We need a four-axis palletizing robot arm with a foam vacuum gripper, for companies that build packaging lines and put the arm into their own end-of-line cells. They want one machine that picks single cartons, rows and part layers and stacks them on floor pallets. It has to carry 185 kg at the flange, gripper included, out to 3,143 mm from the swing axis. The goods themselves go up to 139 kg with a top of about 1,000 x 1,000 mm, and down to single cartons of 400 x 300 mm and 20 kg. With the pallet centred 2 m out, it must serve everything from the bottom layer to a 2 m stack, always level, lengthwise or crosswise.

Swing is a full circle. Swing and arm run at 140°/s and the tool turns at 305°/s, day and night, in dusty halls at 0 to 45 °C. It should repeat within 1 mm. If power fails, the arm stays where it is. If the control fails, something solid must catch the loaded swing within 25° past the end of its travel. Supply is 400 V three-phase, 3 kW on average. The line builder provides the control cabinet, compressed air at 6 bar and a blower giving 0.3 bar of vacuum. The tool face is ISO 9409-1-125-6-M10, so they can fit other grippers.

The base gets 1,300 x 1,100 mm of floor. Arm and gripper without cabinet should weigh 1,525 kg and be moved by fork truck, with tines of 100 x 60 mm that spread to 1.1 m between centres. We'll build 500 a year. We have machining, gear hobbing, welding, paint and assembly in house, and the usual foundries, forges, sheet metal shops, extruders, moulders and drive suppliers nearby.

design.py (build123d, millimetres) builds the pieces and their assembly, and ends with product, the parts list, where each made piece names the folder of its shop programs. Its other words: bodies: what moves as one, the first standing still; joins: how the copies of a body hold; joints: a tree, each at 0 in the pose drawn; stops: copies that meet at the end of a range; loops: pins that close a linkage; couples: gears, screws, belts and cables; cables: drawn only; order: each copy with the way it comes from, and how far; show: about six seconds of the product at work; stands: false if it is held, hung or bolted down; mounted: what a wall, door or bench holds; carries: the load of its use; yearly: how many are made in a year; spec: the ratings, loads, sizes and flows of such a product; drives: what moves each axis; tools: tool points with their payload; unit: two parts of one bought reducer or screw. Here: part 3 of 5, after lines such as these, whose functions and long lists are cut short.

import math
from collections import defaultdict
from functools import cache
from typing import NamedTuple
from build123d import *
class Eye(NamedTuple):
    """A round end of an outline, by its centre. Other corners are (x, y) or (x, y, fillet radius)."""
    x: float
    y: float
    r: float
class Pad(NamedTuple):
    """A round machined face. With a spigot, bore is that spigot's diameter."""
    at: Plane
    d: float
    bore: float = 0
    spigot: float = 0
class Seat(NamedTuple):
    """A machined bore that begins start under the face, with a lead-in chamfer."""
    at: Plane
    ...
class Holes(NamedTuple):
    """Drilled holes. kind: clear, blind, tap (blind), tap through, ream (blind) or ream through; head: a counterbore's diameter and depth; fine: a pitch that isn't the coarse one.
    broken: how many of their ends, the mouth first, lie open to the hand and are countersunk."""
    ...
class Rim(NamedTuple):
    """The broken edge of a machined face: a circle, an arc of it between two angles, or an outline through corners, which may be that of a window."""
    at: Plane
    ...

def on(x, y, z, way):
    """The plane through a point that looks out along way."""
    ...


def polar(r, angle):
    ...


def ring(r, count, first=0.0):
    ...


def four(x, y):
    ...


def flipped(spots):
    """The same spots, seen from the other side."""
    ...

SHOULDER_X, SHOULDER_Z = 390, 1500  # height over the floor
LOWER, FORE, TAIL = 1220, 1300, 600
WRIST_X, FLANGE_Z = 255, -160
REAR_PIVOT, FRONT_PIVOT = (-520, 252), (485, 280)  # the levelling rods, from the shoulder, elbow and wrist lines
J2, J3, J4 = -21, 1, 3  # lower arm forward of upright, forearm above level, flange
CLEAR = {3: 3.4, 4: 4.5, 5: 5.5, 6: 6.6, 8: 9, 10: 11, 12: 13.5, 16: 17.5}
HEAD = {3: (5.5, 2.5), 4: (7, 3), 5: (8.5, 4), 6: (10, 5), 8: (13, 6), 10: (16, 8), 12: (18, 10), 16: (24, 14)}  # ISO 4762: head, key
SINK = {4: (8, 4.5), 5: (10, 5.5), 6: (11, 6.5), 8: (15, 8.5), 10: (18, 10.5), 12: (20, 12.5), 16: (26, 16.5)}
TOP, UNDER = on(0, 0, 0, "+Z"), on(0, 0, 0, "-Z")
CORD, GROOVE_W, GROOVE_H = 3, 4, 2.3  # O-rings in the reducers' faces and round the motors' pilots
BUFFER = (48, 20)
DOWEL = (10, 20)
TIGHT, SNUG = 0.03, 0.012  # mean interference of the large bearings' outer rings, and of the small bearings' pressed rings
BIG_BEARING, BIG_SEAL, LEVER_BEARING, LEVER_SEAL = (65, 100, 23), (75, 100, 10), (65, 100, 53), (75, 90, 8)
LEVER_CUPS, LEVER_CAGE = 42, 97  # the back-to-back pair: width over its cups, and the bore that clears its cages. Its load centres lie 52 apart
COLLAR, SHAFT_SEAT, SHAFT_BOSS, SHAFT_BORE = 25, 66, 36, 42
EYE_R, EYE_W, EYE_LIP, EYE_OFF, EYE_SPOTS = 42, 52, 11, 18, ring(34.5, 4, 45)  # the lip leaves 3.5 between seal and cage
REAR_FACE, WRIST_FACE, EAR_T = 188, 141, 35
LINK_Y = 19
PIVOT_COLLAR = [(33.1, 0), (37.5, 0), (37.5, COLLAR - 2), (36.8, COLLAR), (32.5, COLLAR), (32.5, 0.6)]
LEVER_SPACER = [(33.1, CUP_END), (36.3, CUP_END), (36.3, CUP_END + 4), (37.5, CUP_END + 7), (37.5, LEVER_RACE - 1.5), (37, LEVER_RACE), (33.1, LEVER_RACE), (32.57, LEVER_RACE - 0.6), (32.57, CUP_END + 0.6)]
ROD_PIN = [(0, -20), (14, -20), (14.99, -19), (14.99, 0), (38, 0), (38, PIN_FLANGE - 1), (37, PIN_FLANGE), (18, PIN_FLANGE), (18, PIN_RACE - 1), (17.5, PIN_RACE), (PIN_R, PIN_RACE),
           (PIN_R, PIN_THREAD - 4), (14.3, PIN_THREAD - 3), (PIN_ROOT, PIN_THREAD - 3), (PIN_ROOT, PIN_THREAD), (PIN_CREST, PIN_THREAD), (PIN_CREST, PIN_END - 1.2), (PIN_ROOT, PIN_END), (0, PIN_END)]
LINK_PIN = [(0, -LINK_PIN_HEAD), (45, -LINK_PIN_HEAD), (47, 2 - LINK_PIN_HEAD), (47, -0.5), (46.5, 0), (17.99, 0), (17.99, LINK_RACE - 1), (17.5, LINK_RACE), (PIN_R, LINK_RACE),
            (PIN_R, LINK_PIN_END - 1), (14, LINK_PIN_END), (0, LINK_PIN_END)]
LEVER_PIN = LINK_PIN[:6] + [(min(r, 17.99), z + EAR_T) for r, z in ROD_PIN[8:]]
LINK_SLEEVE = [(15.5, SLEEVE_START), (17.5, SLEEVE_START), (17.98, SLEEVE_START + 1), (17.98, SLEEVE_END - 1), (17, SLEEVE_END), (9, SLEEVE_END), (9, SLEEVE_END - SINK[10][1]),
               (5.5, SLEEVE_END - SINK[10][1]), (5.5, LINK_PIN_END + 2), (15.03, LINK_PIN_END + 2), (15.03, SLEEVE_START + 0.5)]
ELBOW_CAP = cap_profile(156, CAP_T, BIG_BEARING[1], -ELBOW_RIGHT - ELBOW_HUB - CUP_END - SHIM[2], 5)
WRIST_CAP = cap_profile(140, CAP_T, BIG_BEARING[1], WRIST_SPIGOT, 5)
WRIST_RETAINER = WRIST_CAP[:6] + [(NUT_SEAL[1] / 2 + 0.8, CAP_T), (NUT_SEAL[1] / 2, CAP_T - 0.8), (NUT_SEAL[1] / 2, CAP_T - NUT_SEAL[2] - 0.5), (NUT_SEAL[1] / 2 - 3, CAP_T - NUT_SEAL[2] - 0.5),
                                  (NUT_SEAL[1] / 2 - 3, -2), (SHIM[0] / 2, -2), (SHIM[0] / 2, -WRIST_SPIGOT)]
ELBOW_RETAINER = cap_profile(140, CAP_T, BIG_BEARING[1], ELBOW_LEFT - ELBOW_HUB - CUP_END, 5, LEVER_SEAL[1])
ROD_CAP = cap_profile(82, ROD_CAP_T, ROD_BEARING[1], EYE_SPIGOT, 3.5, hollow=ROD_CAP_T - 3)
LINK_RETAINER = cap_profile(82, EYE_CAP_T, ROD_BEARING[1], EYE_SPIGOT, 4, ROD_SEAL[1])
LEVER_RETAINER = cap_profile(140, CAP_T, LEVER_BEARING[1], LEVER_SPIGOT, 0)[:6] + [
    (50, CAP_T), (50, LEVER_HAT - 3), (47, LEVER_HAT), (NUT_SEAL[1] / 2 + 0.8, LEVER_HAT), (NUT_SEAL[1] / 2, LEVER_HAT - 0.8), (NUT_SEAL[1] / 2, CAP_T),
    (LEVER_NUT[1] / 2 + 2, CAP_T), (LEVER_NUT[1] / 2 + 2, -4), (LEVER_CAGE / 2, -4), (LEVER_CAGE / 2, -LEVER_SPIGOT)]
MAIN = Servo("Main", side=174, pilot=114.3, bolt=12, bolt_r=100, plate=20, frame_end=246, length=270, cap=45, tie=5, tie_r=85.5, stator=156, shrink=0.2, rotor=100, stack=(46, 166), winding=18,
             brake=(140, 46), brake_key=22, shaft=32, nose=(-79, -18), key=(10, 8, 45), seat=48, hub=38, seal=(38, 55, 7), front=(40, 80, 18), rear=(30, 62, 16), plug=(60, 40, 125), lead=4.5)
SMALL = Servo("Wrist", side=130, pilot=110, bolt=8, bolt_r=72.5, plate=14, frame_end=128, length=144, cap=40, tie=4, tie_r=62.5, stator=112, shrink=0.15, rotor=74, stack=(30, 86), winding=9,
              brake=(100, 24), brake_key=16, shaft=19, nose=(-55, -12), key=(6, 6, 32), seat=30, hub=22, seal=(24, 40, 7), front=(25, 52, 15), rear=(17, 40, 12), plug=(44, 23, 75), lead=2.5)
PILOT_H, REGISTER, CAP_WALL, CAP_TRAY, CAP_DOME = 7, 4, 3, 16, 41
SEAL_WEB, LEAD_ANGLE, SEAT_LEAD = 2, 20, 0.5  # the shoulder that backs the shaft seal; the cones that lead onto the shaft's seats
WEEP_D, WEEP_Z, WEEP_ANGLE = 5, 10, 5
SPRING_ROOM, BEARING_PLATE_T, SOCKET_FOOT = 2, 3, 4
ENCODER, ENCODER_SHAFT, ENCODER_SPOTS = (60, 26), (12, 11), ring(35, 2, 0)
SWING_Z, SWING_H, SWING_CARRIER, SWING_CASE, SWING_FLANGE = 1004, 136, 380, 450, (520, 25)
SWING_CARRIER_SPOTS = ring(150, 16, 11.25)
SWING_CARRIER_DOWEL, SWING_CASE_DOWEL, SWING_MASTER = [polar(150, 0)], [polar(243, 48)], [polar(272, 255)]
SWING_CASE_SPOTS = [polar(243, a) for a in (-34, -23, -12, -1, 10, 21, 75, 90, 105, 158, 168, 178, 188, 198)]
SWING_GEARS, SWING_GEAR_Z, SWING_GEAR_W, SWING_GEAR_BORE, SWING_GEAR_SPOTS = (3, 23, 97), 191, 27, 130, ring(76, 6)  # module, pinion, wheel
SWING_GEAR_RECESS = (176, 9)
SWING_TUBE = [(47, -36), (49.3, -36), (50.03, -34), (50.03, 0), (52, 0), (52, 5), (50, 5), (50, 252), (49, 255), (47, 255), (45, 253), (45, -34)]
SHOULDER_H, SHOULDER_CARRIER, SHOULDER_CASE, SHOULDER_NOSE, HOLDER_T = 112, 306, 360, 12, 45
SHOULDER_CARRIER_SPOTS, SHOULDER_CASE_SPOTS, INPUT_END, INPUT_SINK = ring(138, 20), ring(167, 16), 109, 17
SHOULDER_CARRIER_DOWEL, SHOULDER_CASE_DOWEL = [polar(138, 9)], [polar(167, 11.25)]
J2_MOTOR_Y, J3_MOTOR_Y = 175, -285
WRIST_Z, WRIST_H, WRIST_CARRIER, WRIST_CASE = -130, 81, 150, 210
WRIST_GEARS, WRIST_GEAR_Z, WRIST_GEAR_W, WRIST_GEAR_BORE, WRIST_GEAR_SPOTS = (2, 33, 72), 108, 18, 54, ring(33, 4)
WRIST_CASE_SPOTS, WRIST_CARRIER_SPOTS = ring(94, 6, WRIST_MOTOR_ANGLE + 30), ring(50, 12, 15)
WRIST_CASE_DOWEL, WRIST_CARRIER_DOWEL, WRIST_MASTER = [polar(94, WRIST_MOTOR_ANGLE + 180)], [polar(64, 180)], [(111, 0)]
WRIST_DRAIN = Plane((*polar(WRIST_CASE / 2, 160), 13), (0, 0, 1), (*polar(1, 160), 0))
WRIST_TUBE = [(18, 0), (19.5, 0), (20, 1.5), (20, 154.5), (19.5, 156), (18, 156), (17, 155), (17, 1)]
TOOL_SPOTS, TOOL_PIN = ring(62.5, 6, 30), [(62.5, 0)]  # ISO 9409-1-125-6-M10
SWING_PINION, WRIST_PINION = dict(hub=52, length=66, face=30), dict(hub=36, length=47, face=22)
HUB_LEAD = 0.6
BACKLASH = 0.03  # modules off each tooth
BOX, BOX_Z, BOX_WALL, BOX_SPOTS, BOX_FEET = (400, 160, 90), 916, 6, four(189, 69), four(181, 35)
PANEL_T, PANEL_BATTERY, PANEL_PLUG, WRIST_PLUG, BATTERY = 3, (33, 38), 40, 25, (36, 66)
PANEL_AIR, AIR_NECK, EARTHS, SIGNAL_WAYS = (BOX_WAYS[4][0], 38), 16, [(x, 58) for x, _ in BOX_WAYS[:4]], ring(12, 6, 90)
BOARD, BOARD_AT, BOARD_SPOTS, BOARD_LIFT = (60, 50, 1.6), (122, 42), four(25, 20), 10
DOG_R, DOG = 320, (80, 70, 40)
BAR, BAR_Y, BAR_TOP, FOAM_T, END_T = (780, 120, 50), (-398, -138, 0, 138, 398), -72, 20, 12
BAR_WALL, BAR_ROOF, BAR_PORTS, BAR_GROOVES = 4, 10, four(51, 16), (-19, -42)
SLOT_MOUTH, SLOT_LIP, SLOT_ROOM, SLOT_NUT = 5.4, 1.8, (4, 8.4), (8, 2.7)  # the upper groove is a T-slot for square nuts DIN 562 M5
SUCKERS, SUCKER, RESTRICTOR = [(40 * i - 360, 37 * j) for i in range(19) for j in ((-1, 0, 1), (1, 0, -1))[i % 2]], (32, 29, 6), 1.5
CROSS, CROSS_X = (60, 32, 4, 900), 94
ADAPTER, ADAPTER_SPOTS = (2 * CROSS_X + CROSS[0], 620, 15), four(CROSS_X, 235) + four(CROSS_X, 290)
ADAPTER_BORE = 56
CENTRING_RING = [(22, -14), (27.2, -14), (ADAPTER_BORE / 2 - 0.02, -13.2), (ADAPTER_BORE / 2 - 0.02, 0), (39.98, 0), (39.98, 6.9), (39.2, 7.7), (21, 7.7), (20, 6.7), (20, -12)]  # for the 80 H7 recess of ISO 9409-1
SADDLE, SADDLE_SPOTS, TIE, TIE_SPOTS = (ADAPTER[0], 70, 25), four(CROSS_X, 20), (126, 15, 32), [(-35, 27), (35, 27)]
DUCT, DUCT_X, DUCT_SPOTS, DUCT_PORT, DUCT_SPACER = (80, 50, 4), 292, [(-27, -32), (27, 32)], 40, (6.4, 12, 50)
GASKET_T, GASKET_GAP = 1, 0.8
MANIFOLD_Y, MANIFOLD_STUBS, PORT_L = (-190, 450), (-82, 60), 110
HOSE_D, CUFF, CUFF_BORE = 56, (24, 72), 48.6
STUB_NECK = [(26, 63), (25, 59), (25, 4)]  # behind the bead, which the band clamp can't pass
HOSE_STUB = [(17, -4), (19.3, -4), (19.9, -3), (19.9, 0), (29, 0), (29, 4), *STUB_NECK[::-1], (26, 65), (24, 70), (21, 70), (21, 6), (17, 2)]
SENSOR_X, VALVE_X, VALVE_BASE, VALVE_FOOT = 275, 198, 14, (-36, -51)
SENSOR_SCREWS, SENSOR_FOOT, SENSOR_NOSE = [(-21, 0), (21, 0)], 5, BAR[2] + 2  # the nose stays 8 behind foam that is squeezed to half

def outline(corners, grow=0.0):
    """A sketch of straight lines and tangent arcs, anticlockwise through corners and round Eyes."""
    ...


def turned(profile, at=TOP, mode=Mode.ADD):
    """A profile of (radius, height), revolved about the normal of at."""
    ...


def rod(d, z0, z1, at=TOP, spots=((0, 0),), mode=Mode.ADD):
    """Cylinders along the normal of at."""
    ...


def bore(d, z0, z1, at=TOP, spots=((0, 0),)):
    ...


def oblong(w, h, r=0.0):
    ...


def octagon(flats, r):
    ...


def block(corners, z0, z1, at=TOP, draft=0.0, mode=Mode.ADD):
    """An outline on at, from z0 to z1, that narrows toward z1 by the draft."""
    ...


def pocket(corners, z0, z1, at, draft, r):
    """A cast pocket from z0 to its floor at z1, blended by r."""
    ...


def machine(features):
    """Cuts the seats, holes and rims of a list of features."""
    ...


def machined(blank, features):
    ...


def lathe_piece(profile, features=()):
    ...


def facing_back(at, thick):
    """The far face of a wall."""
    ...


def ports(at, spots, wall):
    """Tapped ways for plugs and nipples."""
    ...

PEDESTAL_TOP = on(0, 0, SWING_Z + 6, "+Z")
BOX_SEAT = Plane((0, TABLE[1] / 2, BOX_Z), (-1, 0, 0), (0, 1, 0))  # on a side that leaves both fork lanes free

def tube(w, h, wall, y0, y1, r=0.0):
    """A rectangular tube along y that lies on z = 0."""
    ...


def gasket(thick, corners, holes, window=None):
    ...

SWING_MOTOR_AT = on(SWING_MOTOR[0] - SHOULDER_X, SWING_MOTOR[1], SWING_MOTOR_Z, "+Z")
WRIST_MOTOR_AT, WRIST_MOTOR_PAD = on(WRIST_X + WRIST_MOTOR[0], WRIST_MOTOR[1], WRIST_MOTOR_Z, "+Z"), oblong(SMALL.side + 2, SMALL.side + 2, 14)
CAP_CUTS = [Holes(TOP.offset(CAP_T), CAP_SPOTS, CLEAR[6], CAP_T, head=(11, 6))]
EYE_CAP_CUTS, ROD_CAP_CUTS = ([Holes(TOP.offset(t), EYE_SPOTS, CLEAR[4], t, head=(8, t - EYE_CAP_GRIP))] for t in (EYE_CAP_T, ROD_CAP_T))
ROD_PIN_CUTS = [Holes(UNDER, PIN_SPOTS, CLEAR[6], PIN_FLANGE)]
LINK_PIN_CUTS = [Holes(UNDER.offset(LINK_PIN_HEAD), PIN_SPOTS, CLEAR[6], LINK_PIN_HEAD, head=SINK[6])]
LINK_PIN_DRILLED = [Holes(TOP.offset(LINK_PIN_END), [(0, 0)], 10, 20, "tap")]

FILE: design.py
def make_pivot_collar():
    return lathe_piece(PIVOT_COLLAR)


def make_lever_spacer():
    return lathe_piece(LEVER_SPACER)


def make_elbow_cap():
    return lathe_piece(ELBOW_CAP, CAP_CUTS)


def make_wrist_cap():
    return lathe_piece(WRIST_CAP, CAP_CUTS)


def make_wrist_retainer():
    return lathe_piece(WRIST_RETAINER, CAP_CUTS)


def make_elbow_retainer():
    return lathe_piece(ELBOW_RETAINER, CAP_CUTS)


def make_lever_retainer():
    return lathe_piece(LEVER_RETAINER, CAP_CUTS)


def make_rod_pin():
    return lathe_piece(ROD_PIN, ROD_PIN_CUTS)


def make_rod_cap():
    return lathe_piece(ROD_CAP, ROD_CAP_CUTS)


def make_link_pin():
    return lathe_piece(LINK_PIN, LINK_PIN_CUTS + LINK_PIN_DRILLED)


def make_lever_pin():
    return lathe_piece(LEVER_PIN, LINK_PIN_CUTS)


def make_link_sleeve():
    return lathe_piece(LINK_SLEEVE)


def make_link_retainer():
    return lathe_piece(LINK_RETAINER, EYE_CAP_CUTS)


# ================================================================ Gears and cable tubes
def gear_teeth(module, teeth, z0, z1):
    """Involute spur teeth of 20 degrees, one of them on +x."""
    pitch = module * teeth / 2
    base, root, tip = pitch * math.cos(math.radians(20)), pitch - 1.25 * module, pitch + module

    def half(r):
        involute = lambda a: math.tan(a) - a
        return math.degrees((math.pi / 2 - BACKLASH) * module / (2 * pitch) + involute(math.radians(20)) - involute(math.acos(min(base / r, 1))))

    low = max(base, root)
    radii = (low, (low + tip) / 2, tip)
    with BuildSketch(Plane.XY.offset(z0)) as sketch:
        with BuildLine():
            for k in range(teeth):
                a = 360 * k / teeth
                for way in (-1, 1):
                    ThreePointArc(*[polar(r, a + way * half(r)) for r in radii])
                    if low > root:
                        Line(polar(root, a + way * half(low)), polar(low, a + way * half(low)))
                Line(polar(tip, a - half(tip)), polar(tip, a + half(tip)))
                Line(polar(root, a + half(low)), polar(root, a + 360 / teeth - half(low)))
        make_face()
    extrude(sketch.sketch, z1 - z0, dir=(0, 0, 1))


def keyway_top(m):
    """DIN 6885: how far a hub's keyway reaches from the axis."""
    return m.shaft / 2 + m.key[1] * 0.4 + 0.2


def keyed_bore(m, z0, z1):
    bore(m.shaft, z0, z1)
    block([(0, -m.key[0] / 2), (keyway_top(m), -m.key[0] / 2), (keyway_top(m), m.key[0] / 2), (0, m.key[0] / 2)], z0, z1, mode=Mode.SUBTRACT)


def pinion(m, gears, size):
    with BuildPart() as part:
        gear_teeth(gears[0], gears[1], 0, size["face"])
        rod(size["hub"], size["face"], size["length"])
        keyed_bore(m, 0, size["length"])
        machine([Seat(TOP.offset(size["length"]), m.shaft, 2, lead=HUB_LEAD)])
    return part.part


def centre_gear(gears, width, hole, features):
    with BuildPart() as part:
        gear_teeth(gears[0], gears[2], 0, width)
        bore(hole, 0, width)
        machine(features)
    return part.part


SWING_GEAR_WEB = SWING_GEAR_W - SWING_GEAR_RECESS[1]
SWING_GEAR_CUTS = [Seat(TOP.offset(SWING_GEAR_W), *SWING_GEAR_RECESS), Holes(TOP.offset(SWING_GEAR_WEB), SWING_GEAR_SPOTS, CLEAR[8], SWING_GEAR_WEB)]
WRIST_GEAR_CUTS = [Holes(TOP.offset(WRIST_GEAR_W), WRIST_GEAR_SPOTS, CLEAR[5], WRIST_GEAR_W)]


def make_j1_pinion():
    return pinion(MAIN, SWING_GEARS, SWING_PINION)


def make_j4_pinion():
    return pinion(SMALL, WRIST_GEARS, WRIST_PINION)


def make_j1_centre_gear():
    return centre_gear(SWING_GEARS, SWING_GEAR_W, SWING_GEAR_BORE, SWING_GEAR_CUTS)


def make_j4_centre_gear():
    return centre_gear(WRIST_GEARS, WRIST_GEAR_W, WRIST_GEAR_BORE, WRIST_GEAR_CUTS)


def make_j1_cable_tube():
    return lathe_piece(SWING_TUBE)


def make_j4_cable_tube():
    return lathe_piece(WRIST_TUBE)


# ================================================================ Servo motors
def tie_spots(m):
    return ring(m.tie_r, 4, 22.5)


def cap_spots(m):
    return ring(m.side / 2 - 11, 4, 67.5)


def brake_spots(m):
    return ring(m.brake[0] / 2 - 7, 3, 90)


def encoder_socket_spot(m):
    return 0, 14 - m.side / 2


def power_socket_at(m):
    return on(0, -m.side / 2, m.stack[1] + m.winding + 2, "-Y")


def socket_spots(m):
    return four(m.plug[0] / 2 - 5, m.plug[0] / 2 - 5)


def socket_room(m):
    """The height of the hollow in the power socket's foot."""
    return 4 * m.lead + 2


def lead_way(m):
    """Under the power socket: the place and diameter of the hole for the leads, and the place of the earth screw."""
    return (-m.plug[0] / 8, 0), 22 if m is MAIN else 16, (m.plug[0] / 4, 0)


def bearing_plate_spots(m):
    return ring(m.front[1] / 2 + 6.5, 4)


def bearing_plate(m):
    """It holds the front bearing's outer ring against the flange's shoulder, and so locates the rotor both ways."""
    with BuildPart() as part:
        rod(m.front[1] + 24, 0, BEARING_PLATE_T)
        bore(m.front[1] - 6, 0, BEARING_PLATE_T)
        bore(CLEAR[4], 0, BEARING_PLATE_T, spots=bearing_plate_spots(m))
    return part.part


def rear_race(m):
    return m.frame_end - REGISTER

def flange_cuts(m):
    back, crown = TOP.offset(m.plate), TOP.offset(m.plate + REGISTER)
    return [Pad(UNDER.offset(PILOT_H), m.pilot + 2, m.seal[1]), Pad(UNDER, m.side * 1.36, m.pilot - 0.06, PILOT_H), Holes(UNDER, flipped(tie_spots(m)), CLEAR[m.tie], m.plate, head=SINK[m.tie]),
            Holes(UNDER, ring(m.bolt_r, 4, 45), CLEAR[m.bolt], m.plate), Pad(crown, m.stator + 2, m.front[1]), Pad(back, m.side * 1.36, m.stator - 0.06, REGISTER),
            Seat(crown, m.front[1] - SNUG, m.front[2]), Seat(crown, m.front[1] - 8, m.plate + REGISTER - SEAL_WEB, m.front[2], lead=0), Holes(crown, bearing_plate_spots(m), 4, 9, "tap"),
            Seat(UNDER.offset(PILOT_H), m.seal[1], m.seal[2], lead=0.5), Seat(UNDER.offset(PILOT_H), m.seal[1] - 8, PILOT_H + SEAL_WEB, m.seal[2], True, 0)]


def weep_hole(m):
    """It drains the room between seal and bearing, and lies at the bottom of the level motors of J2 and J3."""
    y, z = polar(1, 180 - WEEP_ANGLE)
    return [Holes(on(0, -m.side / 2, WEEP_Z, (0, y, z)), [(0, 0)], WEEP_D, (m.side - m.front[1]) / 2 + 7)] * (m is MAIN)


def flange_casting(m):
    with BuildPart() as part:
        block(oblong(m.side, m.side, m.side / 10), 0, m.plate, draft=1.2)
        rod(m.pilot - 0.06, -PILOT_H, 0)
        rod(m.stator - 0.06, m.plate, m.plate + REGISTER)
    return part.part


def frame_bore(m):
    """The inside of a motor frame: the stator's seat, the bore as extruded and the shield's register."""
    r = m.stator / 2
    return [(r + 0.6, m.plate), (r, m.plate + 0.6), (r, m.stack[1]), (r - 2, m.stack[1]), (r - 2, m.frame_end - 6), (r, m.frame_end - 6), (r, m.frame_end - 0.6), (r + 0.6, m.frame_end)]


def frame_drilled(m):
    leads, d, earth = lead_way(m)
    return [Holes(UNDER.offset(-m.plate), flipped(tie_spots(m)), m.tie, 14, "tap"), Holes(TOP.offset(m.frame_end), tie_spots(m), m.tie, 14, "tap"),
            Holes(power_socket_at(m), [leads], d, 16), Holes(power_socket_at(m), socket_spots(m), 4, 7.2, "tap"), Holes(power_socket_at(m), [earth], 4, 8.1, "tap")]


def motor_frame(m):
    with BuildPart() as part:
        block(octagon(m.side, 6), m.plate, m.frame_end)
        turned([(0, m.plate), *frame_bore(m), (0, m.frame_end)], mode=Mode.SUBTRACT)
        machine(frame_drilled(m))
    return part.part


def shield_cuts(m):
    back, face, crown = TOP.offset(m.length), UNDER.offset(-m.frame_end), UNDER.offset(-rear_race(m))
    return [Pad(back, m.side * 1.1, m.rear[1] - 8), Holes(back, tie_spots(m), CLEAR[m.tie], m.length - m.frame_end, head=SINK[m.tie]), Holes(back, cap_spots(m), 4, 10.5, "tap"),
            Holes(back, ENCODER_SPOTS, 3, 6, "tap"), Pad(crown, m.stator + 2, m.rear[1]), Pad(face, m.side * 1.1, m.stator - 0.06, REGISTER),
            Seat(crown, m.rear[1] + 0.01, m.rear[2] + SPRING_ROOM), Seat(back, m.rear[1] - 8, m.length - rear_race(m) - m.rear[2], through=True, lead=0), Holes(crown, flipped(brake_spots(m)), 5, 10, "tap")]


def shield_casting(m):
    with BuildPart() as part:
        block(octagon(m.side, 6), m.frame_end, m.length, draft=1.2)
        rod(m.stator - 0.06, rear_race(m), m.frame_end)
    return part.part


def shaft_profile(m):
    """Each step is a diameter, its end and the height of its lead-in. Seal and front bearing come from the nose; rotor, brake hub and rear bearing from the tail."""
    race, end, run = m.plate + REGISTER, m.length + ENCODER_SHAFT[1], 1 / math.tan(math.radians(LEAD_ANGLE))
    rising = [(m.seal[0], race - m.front[2], (m.seal[0] - m.shaft) / 4), (m.front[0] + SNUG, race, SEAT_LEAD)]
    falling = [(m.seat, m.stack[1] + 4, 2 * SEAT_LEAD), (m.seat - 2, brake_hub(m)[0], SEAT_LEAD), (m.hub - 0.02, rear_race(m), 0.8 if m is MAIN else 0.4),
               (m.rear[0] + SNUG, rear_race(m) + m.rear[2], SEAT_LEAD)]
    nose, tail, z = m.shaft / 2 - 0.01, ENCODER_SHAFT[0] / 2 - 0.01, m.nose[1]
    profile = [(0, m.nose[0]), (m.shaft / 2 - 1, m.nose[0]), (nose, m.nose[0] + 1), (nose, z)]
    for d, to, lead in rising:
        profile, z = profile + [(round(d / 2 - lead, 1), z), (d / 2, z + lead * run), (d / 2, to)], to
    profile, z = profile + [(m.seat / 2, z), (m.seat / 2, m.stack[0] - 4), (m.seat / 2 + 2.5, m.stack[0] - 4), (m.seat / 2 + 2.5, m.stack[0])], m.stack[0]
    for d, to, lead in falling:
        profile, z = profile + [(d / 2, z), (d / 2, to - lead * run), (round(d / 2 - lead, 1), to)], to
    return list(dict.fromkeys(profile + [(tail, z), (tail, end - 1), (ENCODER_SHAFT[0] / 2 - 1, end), (0, end)]))


def brake_hub(m):
    start = rear_race(m) - m.brake[1]
    return start, start + m.brake_key + 4


def keyseats(m):
    """DIN 6885: floor and length of the shaft's keyseats, in its nose and under the brake's hub."""
    return [(on(d / 2 - m.key[1] * 0.6, 0, sum(ends) / 2, "+X"), length) for d, ends, length in ((m.shaft, m.nose, m.key[2]), (m.hub, brake_hub(m), m.brake_key))]


def shaft_drilled(m):
    return [Holes(UNDER.offset(-m.nose[0]), [(0, 0)], 8 if m is MAIN else 6, 15, "tap"), Holes(TOP.offset(m.length + ENCODER_SHAFT[1]), [(0, 0)], 4, 11, "tap")]


def key_shape(m, at, length, mode, tight=0.0):
    with BuildSketch(at) as sketch:
        SlotOverall(length, m.key[0] + tight, rotation=90)
    extrude(sketch.sketch, m.key[1], mode=mode)


def motor_shaft(m):
    with BuildPart() as part:
        turned(shaft_profile(m))
        for seat in keyseats(m):
            key_shape(m, *seat, Mode.SUBTRACT)
        machine(shaft_drilled(m))
    return part.part


def encoder_cap_form(m, inset):
    """The outside of the red cap, or with inset its hollow."""
    with BuildPart() as part:
        block(octagon(m.side - 2 - 2 * inset, 10 - inset), 0, CAP_TRAY - inset, draft=3)
        fillet(part.edges().group_by(Axis.Z)[-1], 4 - inset)
        add(pocket(octagon(2 * (CAP_DOME + 2 - inset), 12 - inset), 1, m.cap - inset, TOP, 5, 5 - inset))
        if m is MAIN:
            add(pocket(oblong(50 - 2 * inset, 60 - 2 * inset, 9 - inset), 1, m.cap - 10 - inset, on(0, -34, 0, "+Z"), 5, 5 - inset))
        if inset:
            with Locations(*[(x, y, CAP_TRAY / 2) for x, y in cap_spots(m)]):
                Cone(4.4, 4.8, CAP_TRAY, mode=Mode.SUBTRACT)
    return part.part


def encoder_cap_pins(m):
    with BuildPart() as part:
        with Locations(*[(x, y, CAP_TRAY / 2) for x, y in cap_spots(m)]):
            Cone(2.5, 2.25, CAP_TRAY)
        rod(12.4, CAP_TRAY - CAP_WALL, CAP_TRAY, spots=[encoder_socket_spot(m)])
    return part.part


def encoder_cap(m):
    with BuildPart() as part:
        add(encoder_cap_form(m, 0))
        add(encoder_cap_form(m, CAP_WALL), mode=Mode.SUBTRACT)
        add(encoder_cap_pins(m), mode=Mode.SUBTRACT)
    return part.part


def make_main_motor_flange():
    return machined(flange_casting(MAIN), flange_cuts(MAIN) + weep_hole(MAIN))


def make_wrist_motor_flange():
    return machined(flange_casting(SMALL), flange_cuts(SMALL))


def make_main_bearing_plate():
    return bearing_plate(MAIN)


def make_wrist_bearing_plate():
    return bearing_plate(SMALL)


def make_main_motor_frame():
    return motor_frame(MAIN)


def make_wrist_motor_frame():
    return motor_frame(SMALL)


def make_main_motor_shield():
    return machined(shield_casting(MAIN), shield_cuts(MAIN))


def make_wrist_motor_shield():
    return machined(shield_casting(SMALL), shield_cuts(SMALL))


def make_main_motor_shaft():
    return motor_shaft(MAIN)


def make_wrist_motor_shaft():
    return motor_shaft(SMALL)


def make_main_encoder_cap():
    return encoder_cap(MAIN)


def make_wrist_encoder_cap():
    return encoder_cap(SMALL)


# ================================================================ Gripper
BAR_ENDS = [on(BAR[0] / 2, 0, -BAR[2] / 2, "+X"), Plane((-BAR[0] / 2, 0, -BAR[2] / 2), (0, -1, 0), (-1, 0, 0))]
BAR_FITTING = (372, 0)
BAR_CUTS = [Holes(TOP, SADDLE_SPOTS, 8, BAR_ROOF, "tap through"), Holes(TOP, [(DUCT_X + x, y) for x, y in DUCT_SPOTS], 6, BAR_ROOF, "tap through"),
            Holes(TOP, [BAR_FITTING, (VALVE_X, 0)], 8, BAR_ROOF, "tap through"), Seat(on(DUCT_X, 0, 0, "+Z"), DUCT_PORT, BAR_ROOF, through=True, lead=0), Holes(UNDER.offset(BAR[2]), SUCKERS, RESTRICTOR, BAR_WALL)]
BAR_DRILLED = [*[Holes(at, BAR_PORTS, 5, 14, "tap") for at in BAR_ENDS], Holes(on(VALVE_X, 0, 0, "+Z"), [VALVE_FOOT], 5, 8, "tap")]


def bar_section():
    """The extruded section of a gripper bar, about its middle."""
    w, h = BAR[1] / 2, BAR[2] / 2
    half = [(w - 15, BAR_WALL - h, 2), (w - 15, -10, 2), (w - 9, -10, 2), (w - 9, 10, 2), (w - 15, 10, 2), (w - 15, h - 5, 2), (w - 22, h - 5, 2), (w - 22, h - BAR_ROOF, 2)]
    chamber, skin = outline(half + [(-x, y, r) for x, y, r in half[::-1]]), outline(oblong(*BAR[1:], 2))
    with BuildSketch() as sketch:
        add(skin)
        add(chamber, mode=Mode.SUBTRACT)
        with Locations(*[(way * w, z + h) for way in (1, -1) for z in BAR_GROOVES]):
            Rectangle(6, SLOT_MOUTH, mode=Mode.SUBTRACT)
        with Locations(*[(way * (w - SLOT_LIP - SLOT_ROOM[0] / 2), BAR_GROOVES[0] + h) for way in (1, -1)]):
            Rectangle(*SLOT_ROOM, mode=Mode.SUBTRACT)
    return sketch.sketch.face()


def make_gripper_bar():
    with BuildPart() as part:
        extrude(BAR_ENDS[0] * bar_section(), BAR[0], dir=(-1, 0, 0))
        machine(BAR_CUTS + BAR_DRILLED)
    return part.part


END_PLATE_CUTS = [Holes(TOP.offset(END_T), BAR_PORTS, CLEAR[5], END_T, head=SINK[5]), ports(TOP.offset(END_T), [(0, 0)], END_T)]


def make_bar_end_plate():
    with BuildPart() as part:
        block(oblong(*BAR[1:], 2), 0, END_T)
        machine(END_PLATE_CUTS)
    return part.part


def make_foam_pad():
    with BuildPart() as part:
        block(oblong(BAR[0] + 2 * END_T, BAR[1], 4), 0, FOAM_T)
        with BuildSketch(), Locations(*SUCKERS):
            RectangleRounded(*SUCKER)
        extrude(amount=FOAM_T, mode=Mode.SUBTRACT)
    return part.part


ADAPTER_DRILLED = [Holes(TOP, TOOL_SPOTS, CLEAR[10], ADAPTER[2]), Holes(TOP, ADAPTER_SPOTS, 8, ADAPTER[2], "tap through")]
ADAPTER_LINE, ADAPTER_WINDOWS = oblong(*ADAPTER[:2], 15), [[(x, y + off, r) for x, y, r in oblong(100, 160, 25)] for off in (190, -190)]
ADAPTER_CUTS = [Seat(TOP, ADAPTER_BORE, ADAPTER[2], through=True), Holes(TOP, TOOL_PIN, 10.1, 9, "blind"),
                *[Rim(at, corners=line, window=line is not ADAPTER_LINE) for at in (TOP, facing_back(TOP, ADAPTER[2])) for line in (ADAPTER_LINE, *ADAPTER_WINDOWS)]]


def adapter_blank():
    with BuildPart() as part:
        block(ADAPTER_LINE, -ADAPTER[2], 0)
        bore(50, -ADAPTER[2], 0)
        for window in ADAPTER_WINDOWS:
            block(window, -ADAPTER[2], 0, mode=Mode.SUBTRACT)
    return part.part


def make_adapter_plate():
    return machined(adapter_blank(), ADAPTER_DRILLED + ADAPTER_CUTS)


def make_centring_ring():
    return lathe_piece(CENTRING_RING)


CROSS_DOWN, CROSS_UP = [(0, y + dy) for y in BAR_Y for x, dy in SADDLE_SPOTS if x > 0], [(0, y) for x, y in ADAPTER_SPOTS if x > 0]
CROSS_DRILLED = [Holes(UNDER, CROSS_DOWN, CLEAR[8], CROSS[2]), Holes(TOP.offset(CROSS[1]), CROSS_DOWN, 16, CROSS[2], broken=1),
                 Holes(TOP.offset(CROSS[1]), CROSS_UP, CLEAR[8], CROSS[2]), Holes(UNDER, CROSS_UP, 16, CROSS[2], broken=1)]


def make_cross_member():
    with BuildPart() as part:
        tube(*CROSS[:3], -CROSS[3] / 2, CROSS[3] / 2)
        machine(CROSS_DRILLED)
    return part.part


SADDLE_DRILLED = [Holes(TOP.offset(SADDLE[2]), SADDLE_SPOTS, CLEAR[8], SADDLE[2]), Holes(TOP.offset(SADDLE[2]), TIE_SPOTS, 6, 15, "tap")]
TIE_DRILLED = [Holes(TOP.offset(TIE[2]), [(x, 0) for x, y in TIE_SPOTS], CLEAR[6], TIE[2])]


def make_bar_saddle():
    with BuildPart() as part:
        block(oblong(*SADDLE[:2]), 0, SADDLE[2])
        machine(SADDLE_DRILLED)
    return part.part


def make_end_tie():
    with BuildPart() as part:
        block(oblong(*TIE[:2]), 0, TIE[2])
        machine(TIE_DRILLED)
    return part.part


def duct_cuts(bars, stubs):
    """A vacuum duct has a port and two screws over each bar, and a seat for each hose stub. The screws clamp its floor through spacers that pass its roof."""
    spots = [(x, y + dy) for y in bars for x, dy in DUCT_SPOTS]
    return [*[Seat(on(0, y, DUCT[1], "+Z"), DUCT_PORT, DUCT[2], through=True, lead=0) for y in stubs], Holes(TOP.offset(DUCT[1]), spots, DUCT_SPACER[1] + 0.2, DUCT[2]),
            *[Seat(on(0, y, 0, "-Z"), DUCT_PORT, DUCT[2], through=True, lead=0) for y in bars], Holes(UNDER, flipped(spots), CLEAR[6], DUCT[2])]


MANIFOLD_CUTS, PORT_CUTS = duct_cuts(BAR_Y[1:], MANIFOLD_STUBS), duct_cuts([0], [0])


def make_manifold():
    with BuildPart() as part:
        tube(*DUCT, *MANIFOLD_Y)
        machine(MANIFOLD_CUTS)
    return part.part


def make_port_block():
    with BuildPart() as part:
        tube(*DUCT, -PORT_L / 2, PORT_L / 2)
        machine(PORT_CUTS)
    return part.part


PORT_GASKET = GASKET_T, [(37, 44, 8), (-24, 20, 27), (-37, -44, 8), (24, -20, 27)], [(DUCT_PORT, [(0, 0)]), (CLEAR[6], DUCT_SPOTS)]
END_GASKET = GASKET_T, oblong(*BAR[1:], 2), [(CLEAR[5], BAR_PORTS)], [(44, 19, 3), (-44, 19, 3), (-44, -20, 3), (44, -20, 3)]


def make_port_gasket():
    return gasket(*PORT_GASKET)


def make_end_gasket():
    return gasket(*END_GASKET)


def make_hose_stub():
    return lathe_piece(HOSE_STUB)


# ================================================================ Bought parts
@cache
def cap_screw(d, length):
    with BuildPart() as part:
        turned([(0, -length), (d / 2, -length), (d / 2, 0), (HEAD[d][0] / 2, 0), (HEAD[d][0] / 2, d), (0, d)])
        block(ring(HEAD[d][1] / math.sqrt(3), 6), d / 2, d, mode=Mode.SUBTRACT)
    return part.part


def slotted_nut(size):
    d, outside, high, _ = size
    with BuildPart() as part:
        turned([(d / 2, 0), (outside / 2 - 3, 0), (outside / 2, 1.5), (outside / 2, high - 3), (outside / 2 - 3, high), (d / 2, high)])
        with Locations((0, 0, high / 2)), PolarLocations(outside / 2, 4):
            Box(5, 5 if d < 40 else 7, high, mode=Mode.SUBTRACT)
    return part.part


def make_slot_nut():
    with BuildPart() as part:
        block(oblong(SLOT_NUT[0], SLOT_NUT[0]), -SLOT_NUT[1], 0)
        bore(5, -SLOT_NUT[1], 0)
    return part.part


@cache
def bearing_ring(size, kind, outer):
    """One ring of a ball bearing, a tapered roller bearing or a face-to-face pair of them."""
    r0, r1, w = size[0] / 2, size[1] / 2, size[2]
    mid, rise = (r0 + r1) / 2 + 0.03 * outer, (r1 - r0) / 8
    race = {"taper": [(mid + rise, 0), (mid - rise, w)], "pair": [(mid - rise, 0), (mid + rise, w / 2), (mid - rise, w)],
            "ball": [(mid, 0), (mid, w / 4), (mid + rise, w / 2), (mid, 3 * w / 4), (mid, w)]}[kind]
    c = HUB_LEAD
    return lathe_piece([(r1 - c, 0), (r1, c), (r1, w - c), (r1 - c, w), *race[::-1]] if outer else [(r0 + c, w), (r0, w - c), (r0, c), (r0 + c, 0), *race])


def lever_bearing_ring(outer):
    """The cups or the cones of the back-to-back pair, with their spacer."""
    r0, r1, w, c = LEVER_BEARING[0] / 2, LEVER_BEARING[1] / 2, LEVER_BEARING[2], HUB_LEAD
    z0, z1, wide, narrow = (w - LEVER_CUPS) / 2, (w + LEVER_CUPS) / 2, r1 - 4 + 0.03 * outer, r1 - 9 + 0.03 * outer
    race = [(wide, z0), (narrow, w / 2), (wide, z1)]
    return lathe_piece([(r1 - c / 2, z0), (r1, z0 + c), (r1, z1 - c), (r1 - c / 2, z1), *race[::-1]] if outer else [(r0 + 9, w), (r0 + c, w), (r0, w - c), (r0, c), (r0 + c, 0), (r0 + 9, 0), *race])


@cache
def sleeve(inside, outside, length):
    return lathe_piece([(inside / 2, 0), (outside / 2, 0), (outside / 2, length), (inside / 2, length)])


@cache
def lip_seal(size):
    r0, r1, w = size[0] / 2, size[1] / 2 + 0.15, size[2]
    return lathe_piece([(r0 + 1, 0), (r1, 0), (r1, w), (r1 - 1.5, w), (r1 - 1.5, 2), (r0 + 2.5, 2), (r0 + 2, w - 1), (r0, w - 1), (r0, w - 2.5)])


@cache
def o_ring(d):
    with BuildPart() as part:
        Torus((d + CORD) / 2, CORD / 2)
    return part.part


def o_ring_groove(d, z0):
    turned([((d + CORD) / 2 + x, z0 + GROOVE_H / 2 + y) for x, y in oblong(GROOVE_W, GROOVE_H)], mode=Mode.SUBTRACT)


def dowel_socket(z, spots):
    """A radial slot: the pilot centres the reducer, and the dowel only clocks it."""
    (x, y), width = spots[0], DOWEL[0] + 0.05
    with BuildSketch(Plane.XY.offset(z)) as slot, Locations((x, y)):
        SlotOverall(width + 2, width, rotation=math.degrees(math.atan2(y, x)))
    extrude(slot.sketch, DOWEL[1] / 2 + 2, both=True, mode=Mode.SUBTRACT)


def main_bearings(r, z0, z1):
    """Where a reducer's carrier runs in its case: two rows of angular bearings."""
    return [(r, z0), (r, z0 + 14), (r + 5, z0 + 22), (r, z0 + 30), (r, z1 - 26), (r + 5, z1 - 18), (r, z1 - 10), (r, z1)]


SWING_RING, SWING_CARRIER_RING, SHOULDER_CASE_RING, SHOULDER_CARRIER_RING, WRIST_RING = 452, 345, 305, 235, 162
SWING_TUBE_RING = 115  # it and the carrier's ring shut in the lower grease room and the carrier's screws


def make_j1_reducer_carrier():
    with BuildPart() as part:
        turned([(53, 0), (SWING_CARRIER / 2, 0), *main_bearings(SWING_CARRIER / 2, 12, SWING_H - 2), (85.1, SWING_H - 2), (85.1, 120), (92, 120), (92, 95), (53, 95)])
        machine([Holes(TOP.offset(SWING_H - 2), SWING_CARRIER_SPOTS, CLEAR[16], SWING_H, head=(26, 22))])
        bore(24, 0, SWING_H, spots=ring(110, 3))  # the grease's way past cranks and discs
        dowel_socket(0, SWING_CARRIER_DOWEL)
        o_ring_groove(SWING_CARRIER_RING, 0)
        o_ring_groove(SWING_TUBE_RING, 0)
    return part.part


def make_j1_reducer_case():
    under = SWING_H - SWING_FLANGE[1]
    with BuildPart() as part:
        turned([(SWING_CASE / 2, 12, 4), (SWING_CASE / 2, under), (SWING_FLANGE[0] / 2, under), (SWING_FLANGE[0] / 2, SWING_H), (SWING_CARRIER / 2 + 2, SWING_H),
                *main_bearings(SWING_CARRIER / 2 + 0.05, 12, SWING_H - 2)[::-1]])
        bore(16, under, SWING_H, spots=SWING_CASE_SPOTS)
        dowel_socket(SWING_H, SWING_CASE_DOWEL)
        o_ring_groove(SWING_RING, SWING_H - GROOVE_H)
    return part.part


def make_j1_reducer_input():
    r, top = SWING_GEAR_BORE / 2 - 0.02, SWING_GEAR_Z + SWING_GEAR_W - 2
    return lathe_piece([(53, 95.1), (91.9, 95.1), (91.9, 119.9), (85, 119.9), (85, SWING_GEAR_Z), (r, SWING_GEAR_Z), (r, top), (53, top)], [Holes(TOP.offset(SWING_GEAR_Z), SWING_GEAR_SPOTS, 8, 16)])


def make_shoulder_reducer_carrier():
    with BuildPart() as part:
        turned([(29, 0), (SHOULDER_CARRIER / 2, 0), (SHOULDER_CARRIER / 2, SHOULDER_NOSE - 1), (148, SHOULDER_NOSE - 1), *main_bearings(148, SHOULDER_NOSE, SHOULDER_H - 2)[1:],
                (20.2, SHOULDER_H - 2), (20.2, 87), (24, 83), (24, 47), (29, 47)])
        bore(12, 0, 26, spots=SHOULDER_CARRIER_SPOTS)
        bore(36, 0, SHOULDER_H, spots=ring(90, 3, 30))  # the grease's way past cranks and discs
        dowel_socket(0, SHOULDER_CARRIER_DOWEL)
        o_ring_groove(SHOULDER_CARRIER_RING, 0)
    return part.part


def make_shoulder_reducer_case():
    with BuildPart() as part:
        turned([(SHOULDER_CASE / 2, SHOULDER_NOSE), (SHOULDER_CASE / 2, SHOULDER_H), (0, SHOULDER_H), (0, SHOULDER_H - 1.8), (148.05, SHOULDER_H - 1.8),
                *main_bearings(148.05, SHOULDER_NOSE, SHOULDER_H - 2)[-2::-1]])
        machine([Holes(UNDER.offset(-SHOULDER_NOSE), SHOULDER_CASE_SPOTS, CLEAR[12], SHOULDER_H, head=(20, 16))])
        bore(84, SHOULDER_H - 3, SHOULDER_H, spots=ring(96, 6))  # open to the grease room and its drains
        dowel_socket(SHOULDER_H, SHOULDER_CASE_DOWEL)
        o_ring_groove(SHOULDER_CASE_RING, SHOULDER_H - GROOVE_H)
    return part.part


def make_shoulder_reducer_input():
    start = -HOLDER_T - MAIN.nose[1]
    with BuildPart() as part:
        turned([(0, start), (28, start), (28, 45), (18, 45), (18, 85), (20, 87), (20, INPUT_END - 1), (19, INPUT_END), (0, INPUT_END)])
        keyed_bore(MAIN, start, 38)
        machine([Seat(UNDER.offset(-start), MAIN.shaft, 2, lead=HUB_LEAD), Holes(TOP.offset(INPUT_END), [(0, 0)], CLEAR[8], 73, head=(SINK[8][0], INPUT_SINK))])
    return part.part


def make_j4_reducer_carrier():
    with BuildPart() as part:
        turned([(19.98, 0), (WRIST_CARRIER / 2, 0), *main_bearings(WRIST_CARRIER / 2, 5, WRIST_H - 2)[1:], (39.1, WRIST_H - 2), (39.1, 70), (44, 70), (44, 55), (19.98, 55)])
        bore(8, 0, 18, spots=WRIST_CARRIER_SPOTS)
        bore(10, WRIST_DRAIN.origin.Z - 3, WRIST_H, spots=ring(66, 2, 90))  # the grease's way past cranks and discs
        turned([(72 + x, WRIST_DRAIN.origin.Z + 2 + z) for x, z in oblong(8, 5)], mode=Mode.SUBTRACT)
        dowel_socket(-1, WRIST_CARRIER_DOWEL)
    return part.part


def make_j4_reducer_case():
    with BuildPart() as part:
        turned([(WRIST_CASE / 2, 5), (WRIST_CASE / 2, WRIST_H), (WRIST_CARRIER / 2 + 1, WRIST_H), *main_bearings(WRIST_CARRIER / 2 + 0.05, 5, WRIST_H - 2)[::-1]])
        machine([Holes(UNDER.offset(-5), flipped(WRIST_CASE_SPOTS), CLEAR[10], WRIST_H, head=(17, 13))])
        bore(8, -32, 1, WRIST_DRAIN)
        dowel_socket(WRIST_H, WRIST_CASE_DOWEL)
        o_ring_groove(WRIST_RING, WRIST_H - GROOVE_H)
    return part.part


def make_j4_reducer_input():
    r, top = WRIST_GEAR_BORE / 2 - 0.02, WRIST_GEAR_Z + WRIST_GEAR_W - 2
    return lathe_piece([(22, 55.1), (43.9, 55.1), (43.9, 69.9), (39, 69.9), (39, WRIST_GEAR_Z), (r, WRIST_GEAR_Z), (r, top), (22, top)], [Holes(TOP.offset(WRIST_GEAR_Z), WRIST_GEAR_SPOTS, 5, 15)])


@cache
def stator(m):
    """The laminated stack with its end windings. It is shrunk into the heated frame, and stays tight until that is at 130 C."""
    r0, r1, (z0, z1) = m.rotor / 2 + 0.8, m.stator / 2, m.stack
    return lathe_piece([(r0, z0), (r0 + 2, z0), (r0 + 2, z0 - m.winding, 4), (r1 - 5, z0 - m.winding, 4), (r1 - 5, z0), (r1 + m.shrink / 2, z0), (r1 + m.shrink / 2, z1), (r1 - 5, z1),
                        (r1 - 5, z1 + m.winding, 4), (r0 + 2, z1 + m.winding, 4), (r0 + 2, z1), (r0, z1)])


@cache
def rotor(m):
    """The yoke with its eight magnet poles."""
    with BuildPart() as part:
        rod(m.rotor, *m.stack)
        machine([Seat(UNDER.offset(-m.stack[0]), m.seat - 0.06, m.stack[1] - m.stack[0], through=True, lead=HUB_LEAD)])
        with Locations((0, 0, sum(m.stack) / 2)), PolarLocations(m.rotor / 2, 8):
            Box(8, 4, m.stack[1] - m.stack[0], mode=Mode.SUBTRACT)
    return part.part


def brake_grip(m):
    return 22 if m is MAIN else 17


@cache
def brake(m):
    """Magnet, armature and pressure plate, with the slot in which the disc runs."""
    r0, r1, z0, z1 = m.hub / 2 + 9, m.brake[0] / 2, rear_race(m) - m.brake[1], rear_race(m)
    return lathe_piece([(r0, z0), (r1, z0), (r1, z1), (m.rear[1] / 2 + 1, z1), (m.rear[1] / 2 + 1, z1 - 2), (r0, z1 - 2), (r0, z0 + 10.2), (r1 - 13, z0 + 10.2), (r1 - 13, z0 + 4.8), (r0, z0 + 4.8)],
                       [Holes(UNDER.offset(-z0), flipped(brake_spots(m)), CLEAR[5], m.brake[1], head=(9.5, m.brake[1] - brake_grip(m)))])


@cache
def brake_spline(m, play):
    with BuildSketch() as sketch:
        Circle(m.hub / 2 + 6 + play)
        with PolarLocations(m.hub / 2 + 6, 12):
            Rectangle(4 + 2 * play, 4 + play)
    return sketch.sketch.face()


def splined_hub(m):
    """It is keyed, and shut in between the shaft's shoulder and the rear bearing. Its bore and its splines have lead-ins."""
    r0, (z0, z1) = m.hub / 2, brake_hub(m)
    with BuildPart() as part:
        extrude(TOP.offset(z0) * brake_spline(m, 0), z1 - z0, dir=(0, 0, 1))
        turned([(r0 + 5, z1), (r0 + 9, z1 - 4), (r0 + 9, z1)], mode=Mode.SUBTRACT)
        rod(m.hub + 6, z1, rear_race(m))
        machine([Seat(UNDER.offset(-z0), m.hub, m.brake[1], through=True)])
        block(oblong(m.key[1], m.key[0] + 0.05), z0, z1, on(r0, 0, 0, "+Z"), mode=Mode.SUBTRACT)
    return part.part


def brake_disc(m):
    """It floats along the hub's splines, so that the springs pinch it on both faces."""
    at = TOP.offset(brake_hub(m)[0] + 5)
    with BuildPart() as part:
        rod(m.brake[0] - 28, 0, 5, at)
        extrude(at * brake_spline(m, 0.1), 5, dir=(0, 0, 1), mode=Mode.SUBTRACT)
    return part.part


def wave_spring(m):
    """A gap-type spring of four waves that preloads the motor's bearings; it is 4.3 high when free."""
    strip, wide = 0.5, m.rear[1] / 12
    rise = (SPRING_ROOM + 0.08 - strip) / 2
    with BuildPart() as part:
        for k in range(1, 32):
            with BuildSketch(Plane.XZ.rotated((0, 0, 11.25 * k))), Locations((m.rear[1] / 2 - 0.3 - wide / 2, SPRING_ROOM / 2 + rise * math.sin(k * math.pi / 4))):
                Rectangle(wide, strip)
        loft()
    return part.part


def make_encoder():
    r, h = ENCODER[0] / 2, ENCODER[1]
    return lathe_piece([(9.2, 0), (39, 0), (39, 3), (r, 3), (r, h), (5, h), (5, h - 4), (9.2, h - 4), (9.2, 13), (25, 13), (25, 10), (9.2, 10)], [Holes(TOP.offset(3), ENCODER_SPOTS, CLEAR[3], 3)])


def make_encoder_disc():
    r, end = ENCODER_SHAFT[0] / 2 + 0.02, ENCODER_SHAFT[1]
    return lathe_piece([(r, 2), (9, 2), (9, 10.5), (24, 10.5), (24, 12.5), (9, 12.5), (9, end + 4), (2.25, end + 4), (2.25, end), (r, end)])


@cache
def parallel_key(m, seat):
    with BuildPart() as part:
        key_shape(m, *keyseats(m)[seat], Mode.ADD, 0.03)
    return part.part


ENCODER_PLUG = 26


def plug_line(m):
    return on(0, 0, socket_room(m) + 3 + m.plug[1] / 2, "+X")


def power_socket(m):
    """An angled socket with its plug, which looks along +x. Its hollow foot covers the leads and the earth screw."""
    (foot, barrel, length), room = m.plug, socket_room(m)
    r = barrel / 2
    with BuildPart() as part:
        block(oblong(foot, foot, 4), 0, SOCKET_FOOT)
        turned([(0, 0), (foot / 2 - 3, 0), (foot / 2 - 3, room + 2.5, 2), (r - 1, room + 2.5), (r - 1, plug_line(m).origin.Z), (0, plug_line(m).origin.Z)])
        turned([(0, -r), (r, -r, r / 2), (r, 0.32 * length), (r + 2.5, 0.32 * length), (r + 2.5, length / 2), (r, length / 2), (r, 0.84 * length), (0.7 * r, length), (0, length)], plug_line(m))
        bore(foot - 10, 0, room)
        bore(CLEAR[4], 0, SOCKET_FOOT, spots=socket_spots(m))
    return part.part


def make_encoder_socket():
    return lathe_piece([(0, -7), (6, -7), (6, 0), (7.5, 0), (7.5, 18), (5.5, ENCODER_PLUG), (0, ENCODER_PLUG)])


def panel_fitting(d, out, behind, neck=PANEL_PLUG):
    """A round socket or holder with a threaded neck for the connector panel."""
    r = neck / 2
    return lathe_piece([(0, -behind), (r - 1.5, -behind), (r - 1.5, -14), (r, -14), (r, 0), (r + 5, 0), (r + 5, 4), (d / 2, 4), (d / 2, out), (d / 2 - 3, out), (d / 2 - 3, 8), (0, 8)])


def make_air_bulkhead():
    with BuildPart() as part:
        turned([(0, -15), (AIR_NECK / 2, -15), (AIR_NECK / 2, 14), (4, 14), (4, 6), (0, 6)])
        block(ring(11, 6), 0, 5)
    return part.part


def earth_terminal(d):
    """For a screw of size d. Its crimp barrel looks along +x."""
    with BuildPart() as part:
        block([Eye(0, 0, d), (3 * d, -2.5), (3 * d, 2.5)], 0, 1)
        rod(5, 1.6 * d, 3 * d, on(0, 0, 3, "+X"))
        bore(d + 0.4, 0, 1)
    return part.part


def make_shaft_end_seal():
    r = SHAFT_BORE / 2 + 0.5
    return lathe_piece([(0, 5), (r - 2, 5), (r - 2, 0), (r - 0.8, 0), (r, 1.5), (r, 7), (0, 7)])


def grommet(hole, deep, ways):
    """It is split, and goes round its cables after their plugs have passed the hole."""
    r = hole / 2
    with BuildPart() as part:
        turned([(0, -deep), (r - 0.5, -deep), (r + 0.6, 3 - deep), (r + 0.6, 0), (r + 4, 0), (r + 4, 3), (0, 3)])
        for d, spots in ways:
            bore(d, -deep, 3, spots=spots)
    return part.part


def make_board_standoff():
    with BuildPart() as part:
        block(ring(3.1, 6), 0, BOARD_LIFT)
        rod(3, -5, 0)
        bore(3, 2, BOARD_LIFT)
    return part.part


STUD = 8


def make_buffer():
    return lathe_piece([(0, -STUD), (4, -STUD), (4, 0), (BUFFER[0] / 2, 0), (BUFFER[0] / 2, BUFFER[1], 3), (0, BUFFER[1])])


def make_grease_nipple():
    with BuildPart() as part:
        turned([(0, -STUD), (4, -STUD), (4, 2), (2.4, 9), (3.3, 12), (2, 15), (0, 15)])
        block(ring(6, 6), 0, 5)
    return part.part


def make_drain_plug():
    with BuildPart() as part:
        rod(8, -STUD, 0)
        block(ring(2.3, 6), -4, 0, mode=Mode.SUBTRACT)
    return part.part


HOSE_LIFT, HARNESS_LIFT, CROWN_LIFT = 38, 22, 50


def pipe_clamp(d, lift, ways=None):
    """A lined clamp on an M8 stud; its opening lies along x. With ways, its lining has a way for each cable."""
    at = on(0, 0, lift, "+X")
    with BuildPart() as part:
        turned([(0, -STUD), (4, -STUD), (4, 0), (7, 0), (7, lift), (0, lift)])
        rod(d + 6, -9, 9, at)
        for size, across in ways or [(d, 0)]:
            bore(size, -9, 9, at, [(across, 0)])
    return part.part


def make_duct_plug():
    w, h = (size - 2 * DUCT[2] for size in DUCT[:2])
    with BuildPart() as part:
        block(oblong(*DUCT[:2], 2), 0, 3)
        block(oblong(w - 2, h - 2), -12, 0)
        for z in (-4, -8, -12):
            block(oblong(w + 1.2, h + 1.2), z, z + 2)
        block(oblong(w - 7, h - 7), -12, 0, mode=Mode.SUBTRACT)
    return part.part


def make_hose_cuff():
    """It is stretched over the stub's bead."""
    r0, r1, (_, bead), (_, neck) = CUFF_BORE / 2, HOSE_D / 2, *STUB_NECK[:2]
    wall = [(0, CUFF[0]), (0, neck), (1, bead), (1, bead + 2), (0, bead + 5), (0, CUFF[1])]
    return lathe_piece([(r1 + more, z) for more, z in wall] + [(r0 + more, z) for more, z in wall[::-1]])


def make_band_clamp():
    with BuildPart() as part:
        rod(HOSE_D + 0.6, 0, 9)
        rod(9, -11, 11, on(HOSE_D / 2 + 4, 0, 4.5, "+Y"))
        bore(HOSE_D - 0.8, 0, 9)
    return part.part


def make_blow_off_valve():
    with BuildPart() as part:
        turned([(0, -STUD), (4, -STUD), (4, 0), (11, 0), (11, 8), (8, 8), (8, 14), (15, 14), (15, 42, 5), (0, 42)])
        rod(16, -32, 32, on(0, 0, 27, "+Y"))
    return part.part


def make_vacuum_switch():
    return lathe_piece([(0, -STUD), (4, -STUD), (4, 0), (8, 0), (8, 8), (13, 8), (13, 40, 3), (0, 40)])


def make_air_elbow():
    """Its push-in port looks along +y."""
    with BuildPart() as part:
        turned([(0, -STUD), (4, -STUD), (4, 0), (7, 0), (7, 22, 3), (0, 22)])
        block(ring(8.5, 6), 0, 5)
        rod(12, 0, 22, on(0, 0, 14, "+Y"))
    return part.part


def make_valve_group():
    with BuildPart() as part:
        block([(-45, -78, 3), (40, -78, 3), (40, 20, 3), (-45, 20, 3)], 0, VALVE_BASE)
        bore(CLEAR[8], 0, VALVE_BASE)
        bore(CLEAR[5], 0, VALVE_BASE, spots=[VALVE_FOOT])
        block([(-20, -78, 2), (25, -78, 2), (25, -35, 2), (-20, -35, 2)], 14, 132)
        turned([(0, 14), (11, 14), (11, 50), (14, 50), (14, 72), (8, 76), (8, 104), (0, 104)], on(30, -56, 0, "+Z"))
        turned([(0, -100), (7, -100), (7, -30), (10, -30), (10, 48), (0, 48)], on(0, -65, 139, "+X"))
        rod(13, 130, 154, spots=[(8, -65)])
    return part.part

def make_product_sensor():
    """Its foot is screwed to two nuts in a bar's T-slot. It looks down."""
    at, nose = on(0, 0, 0, "+Y"), -SENSOR_NOSE - BAR_GROOVES[0]
    with BuildPart() as part:
        block(oblong(54, 20, 3), 0, SENSOR_FOOT, at)
        block([(-15, 0), (15, 0), (15, 46, 12), (-15, 46, 12)], -8, 8)
        turned([(0, nose), (14, nose, 2), (14, nose + 10), (9, nose + 10), (9, 17), (0, 17)], on(0, 31, 0, "+Z"))
        bore(CLEAR[5], 0, SENSOR_FOOT, at, SENSOR_SCREWS)
    return part.part


# ================================================================ Where everything goes, in the order of assembly
SWING, SHOULDER = Pos(0, 0, SWING_Z), Pos(SHOULDER_X, 0, SHOULDER_Z)
ARM, CRANK = SHOULDER * Rot(0, J2, 0), SHOULDER * Rot(0, -J3, 0)
ELBOW = Pos((ARM * Pos(0, 0, LOWER)).position)
FOREARM = ELBOW * Rot(0, -J3, 0)
WRIST = Pos((FOREARM * Pos(FORE, 0, 0)).position)
LINK = Pos((CRANK * Pos(-TAIL, LINK_Y, 0)).position) * Rot(0, J2, 0)
REAR_ROD = SHOULDER * Pos(REAR_PIVOT[0], REAR_FACE + EYE_OFF + EYE_W / 2, REAR_PIVOT[1]) * Rot(0, J2 - 90, 0)
FRONT_ROD = ELBOW * Pos(FRONT_PIVOT[0], WRIST_FACE + EYE_OFF + EYE_W / 2, FRONT_PIVOT[1]) * Rot(0, -J3, 0)
WRIST_DRIVE = WRIST * Pos(WRIST_X, 0, WRIST_Z)
TOOL = WRIST * Pos(WRIST_X, 0, FLANGE_Z) * Rot(0, 0, J4)
BOX_BACK = BOX_SEAT.offset(0.06).location  # on the paint
PANEL = BOX_BACK * Pos(0, 0, BOX[2])
MOTORS = {"J1": (MAIN, "turret", SHOULDER * SWING_MOTOR_AT.location * Rot(0, 0, 90)), "J2": (MAIN, "turret", SHOULDER * on(0, J2_MOTOR_Y, 0, "+Y").location * Rot(0, 0, 180)),
          "J3": (MAIN, "turret", SHOULDER * on(0, J3_MOTOR_Y, 0, "-Y").location), "J4": (SMALL, "wrist", WRIST * WRIST_MOTOR_AT.location * Rot(0, 0, 90))}
PLUG_TURN = {"J1": 180, "J2": 0, "J3": 180, "J4": 0}
J1_STOP = Pos(-DOG_R, 0, PEDESTAL_TOP.origin.Z)
OVER = Rot(180, 0, 0)

places, bodies, joins, order, screw_sizes, drive_parts = defaultdict(list), defaultdict(list), [], [], set(), {}


def up(z):
    return Pos(0, 0, z)


def point(frame, *p):
    return [round(v, 3) for v in (frame * Pos(*p)).position]


def heading(frame, *d):
    return [round(v, 6) for v in ((frame * Pos(*d)).position - frame.position).normalized()]


def copy_of(piece, body, place):
    places[piece].append(place)
    bodies[body].append(f"{piece}-{len(places[piece])}")
    return bodies[body][-1]


def step(steps, names, frame, way, travel):
    steps.append({"put": names, "from": heading(frame, *way), "travel": travel})


def put(steps, piece, body, place, way=(0, 0, 1), travel=150, press=None, by="press"):
    """One copy, which comes from way in its own frame."""
    name = copy_of(piece, body, place)
    step(steps, [name], place, way, travel)
    if press:
        joins.append([name, press, by])
    return name


def put_all(steps, piece, body, frame, spots, travel=60):
    names = [copy_of(piece, body, frame * Pos(x, y)) for x, y in spots]
    step(steps, names, frame, (0, 0, 1), travel)
    return names


def screws(steps, d, length, body, frame, spots, past=20):
    screw_sizes.add((d, length))
    put_all(steps, f"Screw M{d}x{length}", body, frame, spots, length + past)


def group(steps, name, inner, frame, way, travel):
    steps.append({"group": name, "steps": inner})
    step(steps, ["@" + name], frame, way, travel)


def bearing(steps, piece, place, housing, shaft, way=(0, 0, 1), travel=150):
    """Both rings of a bearing; housing and shaft are (body, copy). It gives the inner ring's name."""
    names = [copy_of(f"{piece} {which} ring", body, place) for which, (body, _) in (("outer", housing), ("inner", shaft))]
    step(steps, names, place, way, travel)
    joins.extend([name, seat, "press"] for name, (_, seat) in zip(names, (housing, shaft)) if seat)
    return names[1]


DOWN = (0, 0, -1)


def dowel(steps, body, face, spots, seat):
    """Clocks a reducer to the piece seat, out of whose face it stands along +z."""
    put(steps, "Reducer dowel", body, face * Pos(*spots[0], -DOWEL[1] / 2), travel=30, press=seat)  # m6 in H7, both at their nominal size


def socket_place(axis):
    m, _, at = MOTORS[axis]
    return at * power_socket_at(m).location * Rot(0, 0, PLUG_TURN[axis])


def earth_place(axis):
    m, _, at = MOTORS[axis]
    return at * power_socket_at(m).location * Pos(*lead_way(m)[2]) * Rot(0, 0, 150)
